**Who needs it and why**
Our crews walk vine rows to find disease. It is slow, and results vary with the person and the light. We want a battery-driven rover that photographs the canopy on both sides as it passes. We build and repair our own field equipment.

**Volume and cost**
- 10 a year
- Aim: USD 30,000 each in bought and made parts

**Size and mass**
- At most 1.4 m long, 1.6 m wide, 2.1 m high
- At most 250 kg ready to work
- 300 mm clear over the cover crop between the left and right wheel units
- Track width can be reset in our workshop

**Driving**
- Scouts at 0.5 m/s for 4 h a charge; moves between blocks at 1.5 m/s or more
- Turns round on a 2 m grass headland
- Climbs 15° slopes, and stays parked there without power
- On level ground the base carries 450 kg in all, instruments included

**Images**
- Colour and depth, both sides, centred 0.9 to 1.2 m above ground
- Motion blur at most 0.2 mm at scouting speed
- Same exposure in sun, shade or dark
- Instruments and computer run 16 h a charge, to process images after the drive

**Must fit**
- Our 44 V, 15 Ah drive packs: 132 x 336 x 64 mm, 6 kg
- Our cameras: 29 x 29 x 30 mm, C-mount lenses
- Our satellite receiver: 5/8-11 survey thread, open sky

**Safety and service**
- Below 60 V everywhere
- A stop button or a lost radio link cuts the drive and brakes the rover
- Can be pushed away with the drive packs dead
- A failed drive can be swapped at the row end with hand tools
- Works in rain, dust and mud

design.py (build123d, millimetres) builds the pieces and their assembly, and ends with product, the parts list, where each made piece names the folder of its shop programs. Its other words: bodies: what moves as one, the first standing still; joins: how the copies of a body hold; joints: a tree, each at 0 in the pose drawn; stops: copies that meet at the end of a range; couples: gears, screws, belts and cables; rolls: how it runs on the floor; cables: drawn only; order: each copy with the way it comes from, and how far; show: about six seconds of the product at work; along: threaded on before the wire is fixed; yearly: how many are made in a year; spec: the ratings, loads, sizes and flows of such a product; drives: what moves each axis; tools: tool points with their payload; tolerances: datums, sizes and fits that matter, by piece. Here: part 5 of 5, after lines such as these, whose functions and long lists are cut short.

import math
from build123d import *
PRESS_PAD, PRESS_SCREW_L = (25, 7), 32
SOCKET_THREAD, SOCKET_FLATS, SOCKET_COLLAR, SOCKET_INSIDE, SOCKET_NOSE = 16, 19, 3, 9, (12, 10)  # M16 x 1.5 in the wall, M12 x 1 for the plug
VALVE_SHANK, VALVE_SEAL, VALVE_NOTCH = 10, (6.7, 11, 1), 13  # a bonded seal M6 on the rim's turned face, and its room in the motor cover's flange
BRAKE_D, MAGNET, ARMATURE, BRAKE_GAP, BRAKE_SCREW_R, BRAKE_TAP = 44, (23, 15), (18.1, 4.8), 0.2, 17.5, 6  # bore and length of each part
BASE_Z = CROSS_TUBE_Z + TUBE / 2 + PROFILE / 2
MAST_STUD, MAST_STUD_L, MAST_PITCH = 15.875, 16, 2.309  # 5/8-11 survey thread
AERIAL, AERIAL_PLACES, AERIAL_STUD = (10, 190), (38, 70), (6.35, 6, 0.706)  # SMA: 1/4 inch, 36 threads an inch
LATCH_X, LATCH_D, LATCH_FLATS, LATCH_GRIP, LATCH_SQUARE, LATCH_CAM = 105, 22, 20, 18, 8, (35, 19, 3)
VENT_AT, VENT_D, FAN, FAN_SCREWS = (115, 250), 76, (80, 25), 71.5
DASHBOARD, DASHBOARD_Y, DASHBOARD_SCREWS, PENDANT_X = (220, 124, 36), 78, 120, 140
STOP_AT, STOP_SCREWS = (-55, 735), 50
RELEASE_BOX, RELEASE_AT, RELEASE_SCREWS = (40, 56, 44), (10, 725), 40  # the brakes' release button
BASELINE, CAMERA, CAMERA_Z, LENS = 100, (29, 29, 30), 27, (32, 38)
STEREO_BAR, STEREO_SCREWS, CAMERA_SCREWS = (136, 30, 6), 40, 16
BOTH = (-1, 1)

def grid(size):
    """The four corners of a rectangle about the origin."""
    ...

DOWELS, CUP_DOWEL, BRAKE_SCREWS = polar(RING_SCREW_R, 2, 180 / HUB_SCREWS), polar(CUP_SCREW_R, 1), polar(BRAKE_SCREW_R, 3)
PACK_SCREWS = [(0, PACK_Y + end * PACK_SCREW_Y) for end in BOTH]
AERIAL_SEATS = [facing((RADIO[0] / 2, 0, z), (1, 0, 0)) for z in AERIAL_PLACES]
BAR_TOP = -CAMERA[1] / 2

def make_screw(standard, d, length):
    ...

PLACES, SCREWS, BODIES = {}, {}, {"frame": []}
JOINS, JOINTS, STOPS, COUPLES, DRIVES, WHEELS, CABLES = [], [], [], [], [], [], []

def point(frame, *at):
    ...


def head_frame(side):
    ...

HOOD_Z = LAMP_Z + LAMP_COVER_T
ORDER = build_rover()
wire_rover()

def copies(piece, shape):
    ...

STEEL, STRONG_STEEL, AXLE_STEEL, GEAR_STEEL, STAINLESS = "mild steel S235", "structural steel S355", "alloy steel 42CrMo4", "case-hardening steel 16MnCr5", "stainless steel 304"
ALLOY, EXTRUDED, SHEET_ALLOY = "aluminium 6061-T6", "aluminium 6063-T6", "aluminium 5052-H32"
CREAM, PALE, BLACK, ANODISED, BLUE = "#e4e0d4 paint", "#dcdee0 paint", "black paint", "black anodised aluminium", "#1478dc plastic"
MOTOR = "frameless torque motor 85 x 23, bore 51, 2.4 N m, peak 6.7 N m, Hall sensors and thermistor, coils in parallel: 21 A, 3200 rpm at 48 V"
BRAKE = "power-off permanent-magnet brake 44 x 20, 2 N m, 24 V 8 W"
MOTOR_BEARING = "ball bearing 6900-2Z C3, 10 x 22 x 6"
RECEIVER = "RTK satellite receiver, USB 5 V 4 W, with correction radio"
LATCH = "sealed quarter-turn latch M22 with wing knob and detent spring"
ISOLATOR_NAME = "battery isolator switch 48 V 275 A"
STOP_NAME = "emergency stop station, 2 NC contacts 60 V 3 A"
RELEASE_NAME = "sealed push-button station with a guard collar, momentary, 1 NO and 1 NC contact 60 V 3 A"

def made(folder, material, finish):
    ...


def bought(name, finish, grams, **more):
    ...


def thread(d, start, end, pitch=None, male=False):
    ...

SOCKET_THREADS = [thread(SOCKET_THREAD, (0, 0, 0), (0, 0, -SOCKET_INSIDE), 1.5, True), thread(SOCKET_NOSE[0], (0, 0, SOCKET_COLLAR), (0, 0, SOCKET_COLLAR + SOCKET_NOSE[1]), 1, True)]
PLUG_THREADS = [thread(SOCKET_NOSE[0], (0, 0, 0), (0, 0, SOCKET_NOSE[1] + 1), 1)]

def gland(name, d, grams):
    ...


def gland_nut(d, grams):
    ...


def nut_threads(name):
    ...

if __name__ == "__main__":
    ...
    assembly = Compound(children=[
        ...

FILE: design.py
        *copies("Cap screw M8x55", make_screw("ISO4762", 8, 55)),  # Cap screw M8x55
        *copies("Cap screw M8x60", make_screw("ISO4762", 8, 60)),  # Cap screw M8x60
        *copies("Cap screw M8x90", make_screw("ISO4762", 8, 90)),  # Cap screw M8x90
        *copies("Countersunk screw M3x8", make_screw("ISO10642", 3, 8)),  # Countersunk screw M3x8
        *copies("Countersunk screw M3x30", make_screw("ISO10642", 3, 30)),  # Countersunk screw M3x30
        *copies("Countersunk screw M4x8", make_screw("ISO10642", 4, 8)),  # Countersunk screw M4x8
        *copies("Countersunk screw M5x16", make_screw("ISO10642", 5, 16)),  # Countersunk screw M5x16
        *copies("Countersunk screw M5x40", make_screw("ISO10642", 5, 40)),  # Countersunk screw M5x40
        *copies("Tapping screw 2.9x9.5", make_screw("TAPPING", 2.9, 9.5)),  # Tapping screw 2.9x9.5
        *copies("Tapping screw 3.5x13", make_screw("TAPPING", 3.5, 13)),  # Tapping screw 3.5x13
        *copies("Tapping screw 3.5x16", make_screw("TAPPING", 3.5, 16)),  # Tapping screw 3.5x16
    ])

product = {
    "name": "Vineyard disease detection rover",
    "yearly": 10,
    "pieces": {
        "Rim": made("rim", ALLOY, BLACK),
        "Motor cover": made("motor_cover", ALLOY, BLACK),
        "Gear cover": made("gear_cover", ALLOY, BLACK),
        "Carrier": made("carrier", AXLE_STEEL, "zinc steel"),
        "Motor stub": made("motor_stub", AXLE_STEEL, "zinc steel"),
        "Motor cup": made("motor_cup", ALLOY, "aluminium"),
        "Carrier post": made("carrier_post", "steel C45", "steel"),
        "Ring gear": made("ring_gear", AXLE_STEEL, "steel"),
        "Sun shaft": made("sun_shaft", GEAR_STEEL, "steel"),
        "Sun clip": {"bought": "DIN6799 4"},
        "Rotor shaft": made("rotor_shaft", AXLE_STEEL, "steel"),
        "Planet pinion": made("planet_pinion", GEAR_STEEL, "steel"),
        "Planet wheel": made("planet_wheel", GEAR_STEEL, "steel"),
        "Rotor hub": made("rotor_hub", ALLOY, "aluminium"),
        "Stator": bought(MOTOR, "copper", 465),
        "Rotor": bought(MOTOR, "steel", 191),
        "Brake magnet": bought(BRAKE, "blackened steel", 120, threads=[thread(3, (x, y, MAGNET[1]), (x, y, MAGNET[1] - BRAKE_TAP)) for x, y in BRAKE_SCREWS]),
        "Brake shim": made("brake_shim", STAINLESS, "stainless steel"),
        "Brake armature": bought(BRAKE, "steel", 45, threads=[thread(3, (x, y, 0), (x, y, ARMATURE[1])) for x, y in BRAKE_SCREWS]),
        "Wheel bearing inner": {"bought": "BEARING 6204"},
        "Wheel bearing outer": {"bought": "BEARING 6204"},
        "Rotor bearing inner": bought(MOTOR_BEARING, "steel", 3),
        "Rotor bearing outer": bought(MOTOR_BEARING, "steel", 7),
        "Needle bearing": bought("drawn cup needle bearing HK0608, 6 x 10 x 8", "steel", 2.1),
        "Shaft seal": bought("radial shaft seal with dust lip DIN 3760 AS 20 x 35 x 7 NBR", "black rubber", 7, material="rubber NBR"),
        "Hub O-ring": {"bought": "ORING 140x2.5", "material": "rubber NBR"},
        "Planet key": bought("parallel key DIN 6885 A 3 x 3 x 6", "steel", 0.4),
        "Rotor key": bought("parallel key DIN 6885 A 2 x 2 x 16", "steel", 0.5),
        "Tyre": bought("tubeless tractor tyre 4.80-8, 430 x 120", "black rubber", 3300, material="rubber"),
        "Tyre valve": bought("screw-in tyre valve M6 with a collar, long stem", "brass", 9, threads=[thread(6, (0, 0, 0), (0, 0, -VALVE_SHANK), male=True)]),
        "Valve seal": bought("bonded seal M6, 6.7 x 11 x 1, nitrile, 400 bar", "zinc steel", 0.35),
        "Axle washer": bought("wedge-locking washer pair M16, 17 x 30.7 x 3.4", "zinc steel", 13),
        "Axle nut": {"bought": "ISO4032 M16x1.5"},
        "Outer leg": made("outer_leg", STEEL, CREAM),
        "Inner leg": made("inner_leg", STEEL, CREAM),
        "Crown": made("crown", STEEL, CREAM),
        "Torque plate": made("torque_plate", STRONG_STEEL, CREAM),
        "Shelf": made("shelf", SHEET_ALLOY, CREAM),
        "Pack guide": made("pack_guide", "PA12", "black plastic"),
        "Pad": made("pad", STRONG_STEEL, BLACK),
        "Pad dowel": {"bought": "ISO2338 8x10"},
        "Press screw": bought("swivel-pad clamping screw M8 x 32, pad 25, hexagon socket", "blackened steel", 34,
                              threads=[thread(8, (0, 0, -PRESS_PAD[1] - PRESS_SCREW_L), (0, 0, -PRESS_PAD[1]), male=True)]),
        "Wheel cover": made("wheel_cover", SHEET_ALLOY, CREAM),
        "Brace": made("brace", STEEL, BLACK),
        "Saddle": made("saddle", STEEL, BLACK),
        "Clamp half": made("clamp_half", STRONG_STEEL, BLACK),
        "Tube clamp stop": bought("pack of stainless shim rings DIN 988, 8 x 14 x 3.5", "stainless steel", 2.8),
        "Rail clamp stop": bought("pack of stainless shim rings DIN 988, 8 x 14 x 5.5", "stainless steel", 4.4),
        "Stand": made("stand", STEEL, BLACK),
        "Long tube": made("long_tube", STEEL, "zinc steel"),
        "Cross tube": made("cross_tube", STRONG_STEEL, "zinc steel"),
        "Tube plug": bought("plug for square tube 38 x 38 x 2", "black plastic", 10, material="LDPE"),
        "Controller tray": made("controller_tray", ALLOY, "aluminium"),
        "Controller board": made("controller_board", "FR4", "green plastic"),
        "Controller lid": made("controller_lid", SHEET_ALLOY, "aluminium"),
        "Controller frame": made("controller_frame", "PA12", "black plastic"),
        "Supply socket": bought("sealed panel socket M12 L-coded, 63 V, 2 x 16 A a pole, with leads", "nickel", 24, threads=SOCKET_THREADS),
        "CAN socket": bought("sealed panel socket M12 A-coded, 5 pins 60 V 4 A, with leads", "nickel", 18, threads=SOCKET_THREADS),
        "Motor socket": bought("sealed keyed hub motor socket, 3 x 30 A steady and 8 signal pins, with leads", "black plastic", 16, threads=SOCKET_THREADS),
        "Socket nut": bought("socket lock nut M16 x 1.5", "nickel", 3, threads=[thread(SOCKET_THREAD, (0, 0, 0), (0, 0, SOCKET_COLLAR), 1.5)]),
        "Supply plug": bought("angled plug M12 L-coded, 63 V, 2 x 16 A a pole", "black plastic", 18, threads=PLUG_THREADS),
        "CAN plug": bought("angled plug M12 A-coded, 5 pins 60 V 4 A", "black plastic", 14, threads=PLUG_THREADS),
        "Motor plug": bought("keyed hub motor plug with lock ring, 3 x 30 A steady and 8 signal pins", "black plastic", 16, threads=PLUG_THREADS),
        "Traction pack": bought("lithium-ion battery pack 44 V 15 Ah 40 A in a hard case, with on/off button, BMS protection for parallel use, fuse and thermistor", "black plastic", 6000,
                                threads=[thread(6, (x, y, 0), (x, y, 12)) for x, y in PACK_SCREWS]),
        "Thumb screw": bought("knurled thumb screw M6 x 12", "blackened steel", 28, threads=[thread(6, (0, 0, 0), (0, 0, -12), male=True)]),
        "Base rail": made("base_rail", EXTRUDED, "aluminium"),
        "Post": made("post", EXTRUDED, "aluminium"),
        "Cross rail": made("cross_rail", EXTRUDED, "aluminium"),
        "Side rail": made("side_rail", EXTRUDED, "aluminium"),
        "Mast rail": made("mast_rail", EXTRUDED, "aluminium"),
        "Arm": made("arm", EXTRUDED, "aluminium"),
        "Stop rail": made("stop_rail", EXTRUDED, "aluminium"),
        "Guard rail": made("guard_rail", EXTRUDED, "aluminium"),
        "Angle bracket": made("angle_bracket", EXTRUDED, "aluminium"),
        "Joining plate": made("joining_plate", SHEET_ALLOY, "aluminium"),
        "Double slot nut": bought("double T-slot nut with spring ball, slot 8, 2 x M8 at 40", "zinc steel", 32, threads=nut_threads("Double slot nut")),
        "Slot nut M8": bought("T-slot nut with spring ball, slot 8, M8", "zinc steel", 10, threads=nut_threads("Slot nut M8")),
        "Slot nut M6": bought("T-slot nut with spring ball, slot 8, M6", "zinc steel", 11, threads=nut_threads("Slot nut M6")),
        "End cap": bought("end cap for profile 40 x 40", "black plastic", 7, material="PA6"),
        "Load plate": bought("self-adhesive aluminium plate 160 x 32 x 1, engraved 'Added loads on level ground only'", "aluminium", 14),
        "Roof": made("roof", SHEET_ALLOY, "aluminium"),
        "Mast": made("mast", ALLOY, "#e6c81e paint"),
        "Cable tie": bought("yellow nylon cable tie 200 x 4.8, drawn tight round a mast and a lead", "#e6c81e plastic", 1.45, material="PA6"),
        "Receiver body": bought(RECEIVER, "#2b2d31 plastic", 700, threads=[thread(MAST_STUD, (0, 0, 0), (0, 0, MAST_STUD_L + 7), MAST_PITCH)]),
        "Receiver cap": bought(RECEIVER, "#a9adb2 plastic", 250),
        "Payload battery": bought("LiFePO4 battery 12.8 V 200 Ah 100 A with BMS protection and thermistor", "black plastic", 19000),
        "Terminal cover": made("terminal_cover", "PA12", "white plastic"),
        "Battery strap": made("battery_strap", SHEET_ALLOY, BLACK),
        "Battery pad": bought("self-adhesive rubber strip 160 x 30 x 4, 40 Shore A", "black rubber", 21, material="rubber EPDM"),
        "Battery buffer": bought("self-adhesive rubber buffer 80 x 30 x 12, 40 Shore A", "black rubber", 30, material="rubber EPDM"),
        "Bus bar box": bought("covered two-pole bus bar with 30 A main fuse and charge socket, 48 V", "#3a3032 plastic", 300),
        "Isolator body": bought(ISOLATOR_NAME, "black plastic", 130),
        "Isolator knob": bought(ISOLATOR_NAME, "#d0281e plastic", 30),
        "Sensor box": made("sensor_box", "PA12", "white plastic"),
        "Sensor lid": made("sensor_lid", "PA12", "white plastic"),
        "Sensor grommet": bought("slit rubber grommet for a 20 mm hole, 20 x 5, 3 mm panel", "grey rubber", 3, material="rubber EPDM"),
        "Inertial unit": bought("inertial measurement unit, USB 5 V 0.5 W", "orange paint", 55),
        "Cabinet shell": made("cabinet_shell", SHEET_ALLOY, PALE),
        "Cabinet side": made("cabinet_side", SHEET_ALLOY, PALE),
        "Door": made("door", SHEET_ALLOY, PALE),
        "Back rail": made("back_rail", SHEET_ALLOY, PALE),
        "Door gasket": made("door_gasket", "foam", "black rubber"),
        "Backplate": made("backplate", SHEET_ALLOY, "aluminium"),
        "Hinge body": bought("enclosure hinge 40 x 32", "black plastic", 12),
        "Hinge leaf": bought("enclosure hinge 40 x 32", "black plastic", 6),
        "Latch body": bought(LATCH, "black paint", 35, threads=[thread(LATCH_D, (0, 0, 0), (0, 0, 2 - LATCH_GRIP), 1.5, True)]),
        "Latch spindle": bought(LATCH, "black paint", 45, threads=[thread(5, (0, 0, 0.2 - LATCH_GRIP - LATCH_CAM[2]), (0, 0, 10 - LATCH_GRIP - LATCH_CAM[2]))]),
        "Latch nut": bought("latch nut M22 x 1.5", "zinc steel", 9, threads=[thread(LATCH_D, (0, 0, 0), (0, 0, 5), 1.5)]),
        "Latch cam": bought("quarter-turn cam 35, square 8", "zinc steel", 17),
        "Latch keeper": made("latch_keeper", SHEET_ALLOY, "aluminium"),
        "Computer": bought("fanless GPU computer 19 V 60 W", "dark grey paint", 1500),
        "Network switch": bought("5-port gigabit PoE switch 19 V 20 W", "dark grey paint", 250),
        "Radio": bought("outdoor wireless router, USB 5 V 4 W", "black paint", 240,
                        threads=[thread(AERIAL_STUD[0], tuple(seat.position), tuple(point(seat, 0, 0, AERIAL_STUD[1])), AERIAL_STUD[2], True) for seat in AERIAL_SEATS]),
        "Aerial": bought("whip aerial 2.4 and 5 GHz, 190 long, SMA", "black plastic", 14, threads=[thread(AERIAL_STUD[0], (0, 0, 0), (0, 0, AERIAL_STUD[1] + 1), AERIAL_STUD[2])]),
        "Trigger unit": bought("USB trigger and CAN interface 5 V 1 W, with a 48 V input and two strobe ports", "dark grey paint", 90),
        "Fuse block": bought("5-way blade fuse block 32 V 30 A with return bar", "dark grey paint", 150),
        "Computer converter": bought("DC-DC converter 12 V to 19 V 150 W", "dark grey paint", 300),
        "Strobe converter": bought("DC-DC converter 12 V to 48 V 100 W", "dark grey paint", 300),
        "Release converter": bought("isolated DC-DC converter 12 V to 24 V 50 W", "dark grey paint", 200),
        "Fan": bought("fan 80 x 25, 12 V 2 W, with M4 inserts", "black plastic", 85, threads=[thread(4, (x, y, 0), (x, y, FAN[1])) for x, y in grid((FAN_SCREWS, FAN_SCREWS))]),
        "Rain hood": made("rain_hood", "PA12", "black plastic"),
        "Cable gland": gland("cable gland M20 x 1.5 with multi-hole seal", 20, 12),
        "Gland M12": gland("nylon cable gland M12 x 1.5, IP68, tightened on its lead", 12, 3),
        "Gland M16": gland("nylon cable gland M16 x 1.5, IP68, tightened on its lead", 16, 5),
        "Gland M20": gland("nylon cable gland M20 x 1.5, IP68, tightened on its lead", 20, 11),
        "Gland M32": gland("nylon cable gland M32 x 1.5, IP68, for a slit insert", 32, 27),
        "Gland nut M12": gland_nut(12, 1),
        "Gland nut M16": gland_nut(16, 1),
        "Gland nut": gland_nut(20, 2),
        "Gland nut M32": gland_nut(32, 5),
        "Gland insert": bought("slit four-hole sealing insert for an M32 gland", "black rubber", 4, material="rubber EPDM"),
        "Clinch nut M4": {"bought": "CLINCH M4"},
        "Clinch nut M6": {"bought": "CLINCH M6"},
        "Strap": made("strap", SHEET_ALLOY, "aluminium"),
        "Cabinet foot": made("cabinet_foot", SHEET_ALLOY, "aluminium"),
        "Spacer": bought("aluminium spacer 6.4 x 16 x 20", "aluminium", 9),
        "Junction box": made("junction_box", "PA12", "black plastic"),
        "Junction lid": made("junction_lid", SHEET_ALLOY, "aluminium"),
        "Contactor": bought("DC contactor 60 V 100 A, 36 to 52 V coil, with precharge, 80 A main fuse and 3 A control fuse", "black plastic", 300),
        "Distribution block": bought("two-pole distribution block 60 V 80 A with a pack terminal, 25 A fuses, five-core CAN taps and a 120 ohm terminator", "dark grey plastic", 130),
        "Dashboard": bought("CAN touch display and vehicle controller 48 V 8 W, with a watchdog relay", "black plastic", 900,
                            threads=[thread(6, (side * DASHBOARD_SCREWS / 2, 0, 0), (side * DASHBOARD_SCREWS / 2, 0, 12)) for side in BOTH]),
        "Pendant": bought("CAN joystick pendant 5 V with 80 N magnet back", "black plastic", 180),
        "Stop station": bought(STOP_NAME, "yellow plastic", 150, threads=[thread(4, (side * STOP_SCREWS / 2, 0, 0), (side * STOP_SCREWS / 2, 0, 10)) for side in BOTH]),
        "Stop button": bought(STOP_NAME, "#d0281e plastic", 25),
        "Release station": bought(RELEASE_NAME, "grey plastic", 80, threads=[thread(4, (0, end * RELEASE_SCREWS / 2, 0), (0, end * RELEASE_SCREWS / 2, 10)) for end in BOTH]),
        "Release button": bought(RELEASE_NAME, "black plastic", 5),
        "Head housing": made("head_housing", "PA12", BLUE),
        "Lens hood": made("lens_hood", "PA12", BLUE),
        "Head lid": made("head_lid", SHEET_ALLOY, "aluminium"),
        "Lamp plate": made("lamp_plate", SHEET_ALLOY, ANODISED),
        "Heat sink": made("heat_sink", EXTRUDED, ANODISED),
        "Lamp board": made("lamp_board", "FR4", "black plastic"),
        "Lamp cover": made("lamp_cover", "PA12", "black plastic"),
        "Strobe board": made("strobe_board", "FR4", "green plastic"),
        "Stereo bar": made("stereo_bar", ALLOY, "aluminium"),
        "Head hanger": made("head_hanger", SHEET_ALLOY, "aluminium"),
        "Window": made("window", "acrylic", "clear"),
        "Window gasket": made("window_gasket", "rubber EPDM", "black rubber"),
        "Lamp emitter": bought("white COB LED, 19 mm face, contacts on top, strobed: 0.04 W mean, 8000 lm in each flash", "#f2dc8c plastic", 2),
        "Lamp reflector": bought("screw-down COB holder and reflector 37 mm, with wire ways", "white plastic", 5, material="PC"),
        "Lamp glass": bought("glass disc 22 x 1", "clear", 1, material="glass"),
        "Camera": bought("global-shutter GigE camera 29 x 29 x 30, PoE 3 W, C-mount", "black paint", 40,
                         threads=[thread(25.4, (0, 0, CAMERA[2] / 2), (0, 0, CAMERA[2] / 2 - 5), 0.794)]
                         + [thread(3, (0, BAR_TOP, side * CAMERA_SCREWS / 2 - 2), (0, BAR_TOP + 5, side * CAMERA_SCREWS / 2 - 2)) for side in BOTH]),
        "Lens": bought("C-mount lens 8 mm f/1.8", "black paint", 70, threads=[thread(25.4, (0, 0, 0), (0, 0, -4), 0.794, True)]),
        "Insert M5": {"bought": "INSERT M5x8"},
        "Lock nut M8": {"bought": "ISO7040 M8"},
        "Shim": bought("shim ring DIN 988 20 x 28 x 0.5", "steel", 1.2),
        "Wave washer": bought("wave spring washer for a 22 mm bearing, 2 free, 40 N at 0.8", "steel", 0.3),
        "Dowel": {"bought": "ISO2338 4x10"},
        "Cable bush": bought("cable sealing bush 8 x 10.4 x 10", "black rubber", 0.4, material="rubber NBR"),
        "Washer M8": {"bought": "ISO7089 M8"},
        "Wide washer M6": bought("washer ISO 7093 6.4 x 18 x 1.6", "stainless steel", 2.8),
        "Sealing washer M3": {"bought": "NYLON M3"},
        "Sealing washer M4": {"bought": "NYLON M4"},
        "Sealing washer M5": {"bought": "NYLON M5"},
        "Jam nut M8": {"bought": "ISO4035 M8"},
        "Slot grommet": bought("oval grommet for a 64 x 24 slot in 4 mm", "black rubber", 4, material="rubber EPDM"),
        "Plug grommet": bought("oval grommet for a 64 x 32 slot in 4 mm", "black rubber", 4, material="rubber EPDM"),
        "Gap pad": bought("self-adhesive thermal gap pad 80 x 24 x 4.5, 3 W/mK", "grey rubber", 24, material="silicone"),
        "Pack plug": bought("keyed touch-proof two-pole battery plug 60 V 50 A", "black plastic", 25),
        "Cable clip": bought("push-on cable clip for 38 mm square tube", "black plastic", 14, material="PA6"),
        "Controller gasket": made("controller_gasket", "foam", "black rubber"),
        "Junction gasket": made("junction_gasket", "foam", "black rubber"),
        "Bay gasket": made("bay_gasket", "foam", "black rubber"),
        "Port grommet": bought("split three-cable grommet for a 24 x 10 slot in 3 mm", "black rubber", 1.5, material="rubber EPDM"),
        "Filter mat": bought("filter foam 30 ppi, 124 x 47 x 15", "black rubber", 3, material="foam"),
        **SCREWS,
    },
    "bodies": BODIES,
    # Screws without a lock nut get thread locker, which also seals those that pass a wall. Axle nuts: 50 N m.
    "joins": JOINS,
    "joints": JOINTS,
    "stops": STOPS,
    "couples": COUPLES,

    # Through 29:1 at 94%, 60 N m takes 2.2 N m and 20 A of the motor, and 140 N m takes 5.1 N m and 45 A.
    # The peak lasts 15 s in each minute, which warms the winding by 25 K; thermistors in the winding and on the bridge cut it back when either is hot.
    # Without current each brake holds 2 N m on its rotor, 58 N m at the wheel: the rover stays on any slope that its tyres grip, but only on 10.5 degrees with its full load.
    "drives": DRIVES,
    "tools": [
        {"on": "Base rail-1", "at": (0, 0, BASE_Z), "payload_kg": 385},  # what the tower leaves of the base's 450 kg
        *[{"on": f"Window-{k + 1}", "at": tuple(point(head_frame(side), 0, 0, HOOD_Z)), "payload_kg": 0} for k, side in enumerate(BOTH)],
    ],
    "rolls": {"along": [0, -1, 0], "wheels": WHEELS},  # it also turns, by driving its two sides at different speeds
    # Traction rail: two packs, 44 V and 40 A each, by leads of 2 x 6 mm2. They meet at the contactor, which feeds two distribution blocks with a 25 A fuse for each wheel.
    #   The packs' buttons are the main switch. A pack joins the other only through its own precharge and within 1 V, so no current surges between them.
    #   Each wheel motor: its controller board (20 A in, 45 A peak in the phases), reached by a supply lead (2 x 2.5 mm2) and a CAN lead through the slots of the legs;
    #   its phases (3 x 2.5 mm2), Hall sensors, thermistor and brake by one lead through the hollow stub. All three leads unplug at the controller.
    #   It brakes electrically into the packs, which are charged to 49.2 V to leave room. Above 52 V the controller stops that and lets its brake close; a diode clamps the spike.
    # Run line: 44 V and 1 A from the 3 A control fuse, through the stop button and the dashboard's watchdog relay, to the contactor's coil,
    #   and by a core of each CAN lead to that controller's gate supply and brake (24 V by PWM, 0.33 A).
    #   The stop button, a halt by radio, a lost link or a dead supply opens it: all four drives are cut and all four brakes close. The relay closes again only on a start command.
    # Brake release: 24 V and 1.4 A from the payload rail, through the release button and the fifth core of each CAN lead, by one diode straight to each brake's coil.
    #   It needs no pack, control fuse, dashboard or processor, and works with the stop button pressed. While it is held its other contact opens the run line,
    #   and the rover is pushed with about 200 N; let go, the brakes close.
    #   Dashboard: 44 V through the control fuse, ahead of the contactor, and CAN from the blocks. Pendant: the dashboard.
    # Payload rail: 12.8 V battery through the isolator and the bus bar box's 30 A fuse to the cabinet's fuse block, 10 A in all.
    #   24 V 2 A converter, isolated, with its minus on the traction return: the brake release.
    #   Both fans (0.2 A each; one blows in and one out): the fuse block.
    #   19 V 8 A converter: the network switch, which powers the four cameras, and the computer, whose USB ports power radio, receiver, inertial and trigger units.
    #   48 V 2 A converter: through the trigger unit to each head's strobe board, which triggers both cameras and pulses 12 lamps side by side, each at 37 V and 1.7 A.
    #   The trigger unit fires both heads together, twice a second, for faster flicker can set off seizures.
    #   At 0.3 ms a pulse a lamp takes 0.04 W on average, and the lamps of a head 0.5 W.
    #   The trigger unit's CAN port drives the dashboard.
    "cables": CABLES,
    "order": ORDER,
    "show": [
        {"move": {"roll": 700}, "seconds": 1.5},
        {"light": True, "seconds": 0.5},
        {"move": {"roll": 1500}, "seconds": 2, "steady": True},
        {"light": False, "seconds": 0.3},
        {"move": {"roll": 0}, "seconds": 2},
    ],
    "tolerances": {"together": [["Crown", "Pad"]]},  # each pad's dowel holes are reamed with its crown's
    "spec": {"grams": 190000, "volts": 44, "run_hours": 4},
}
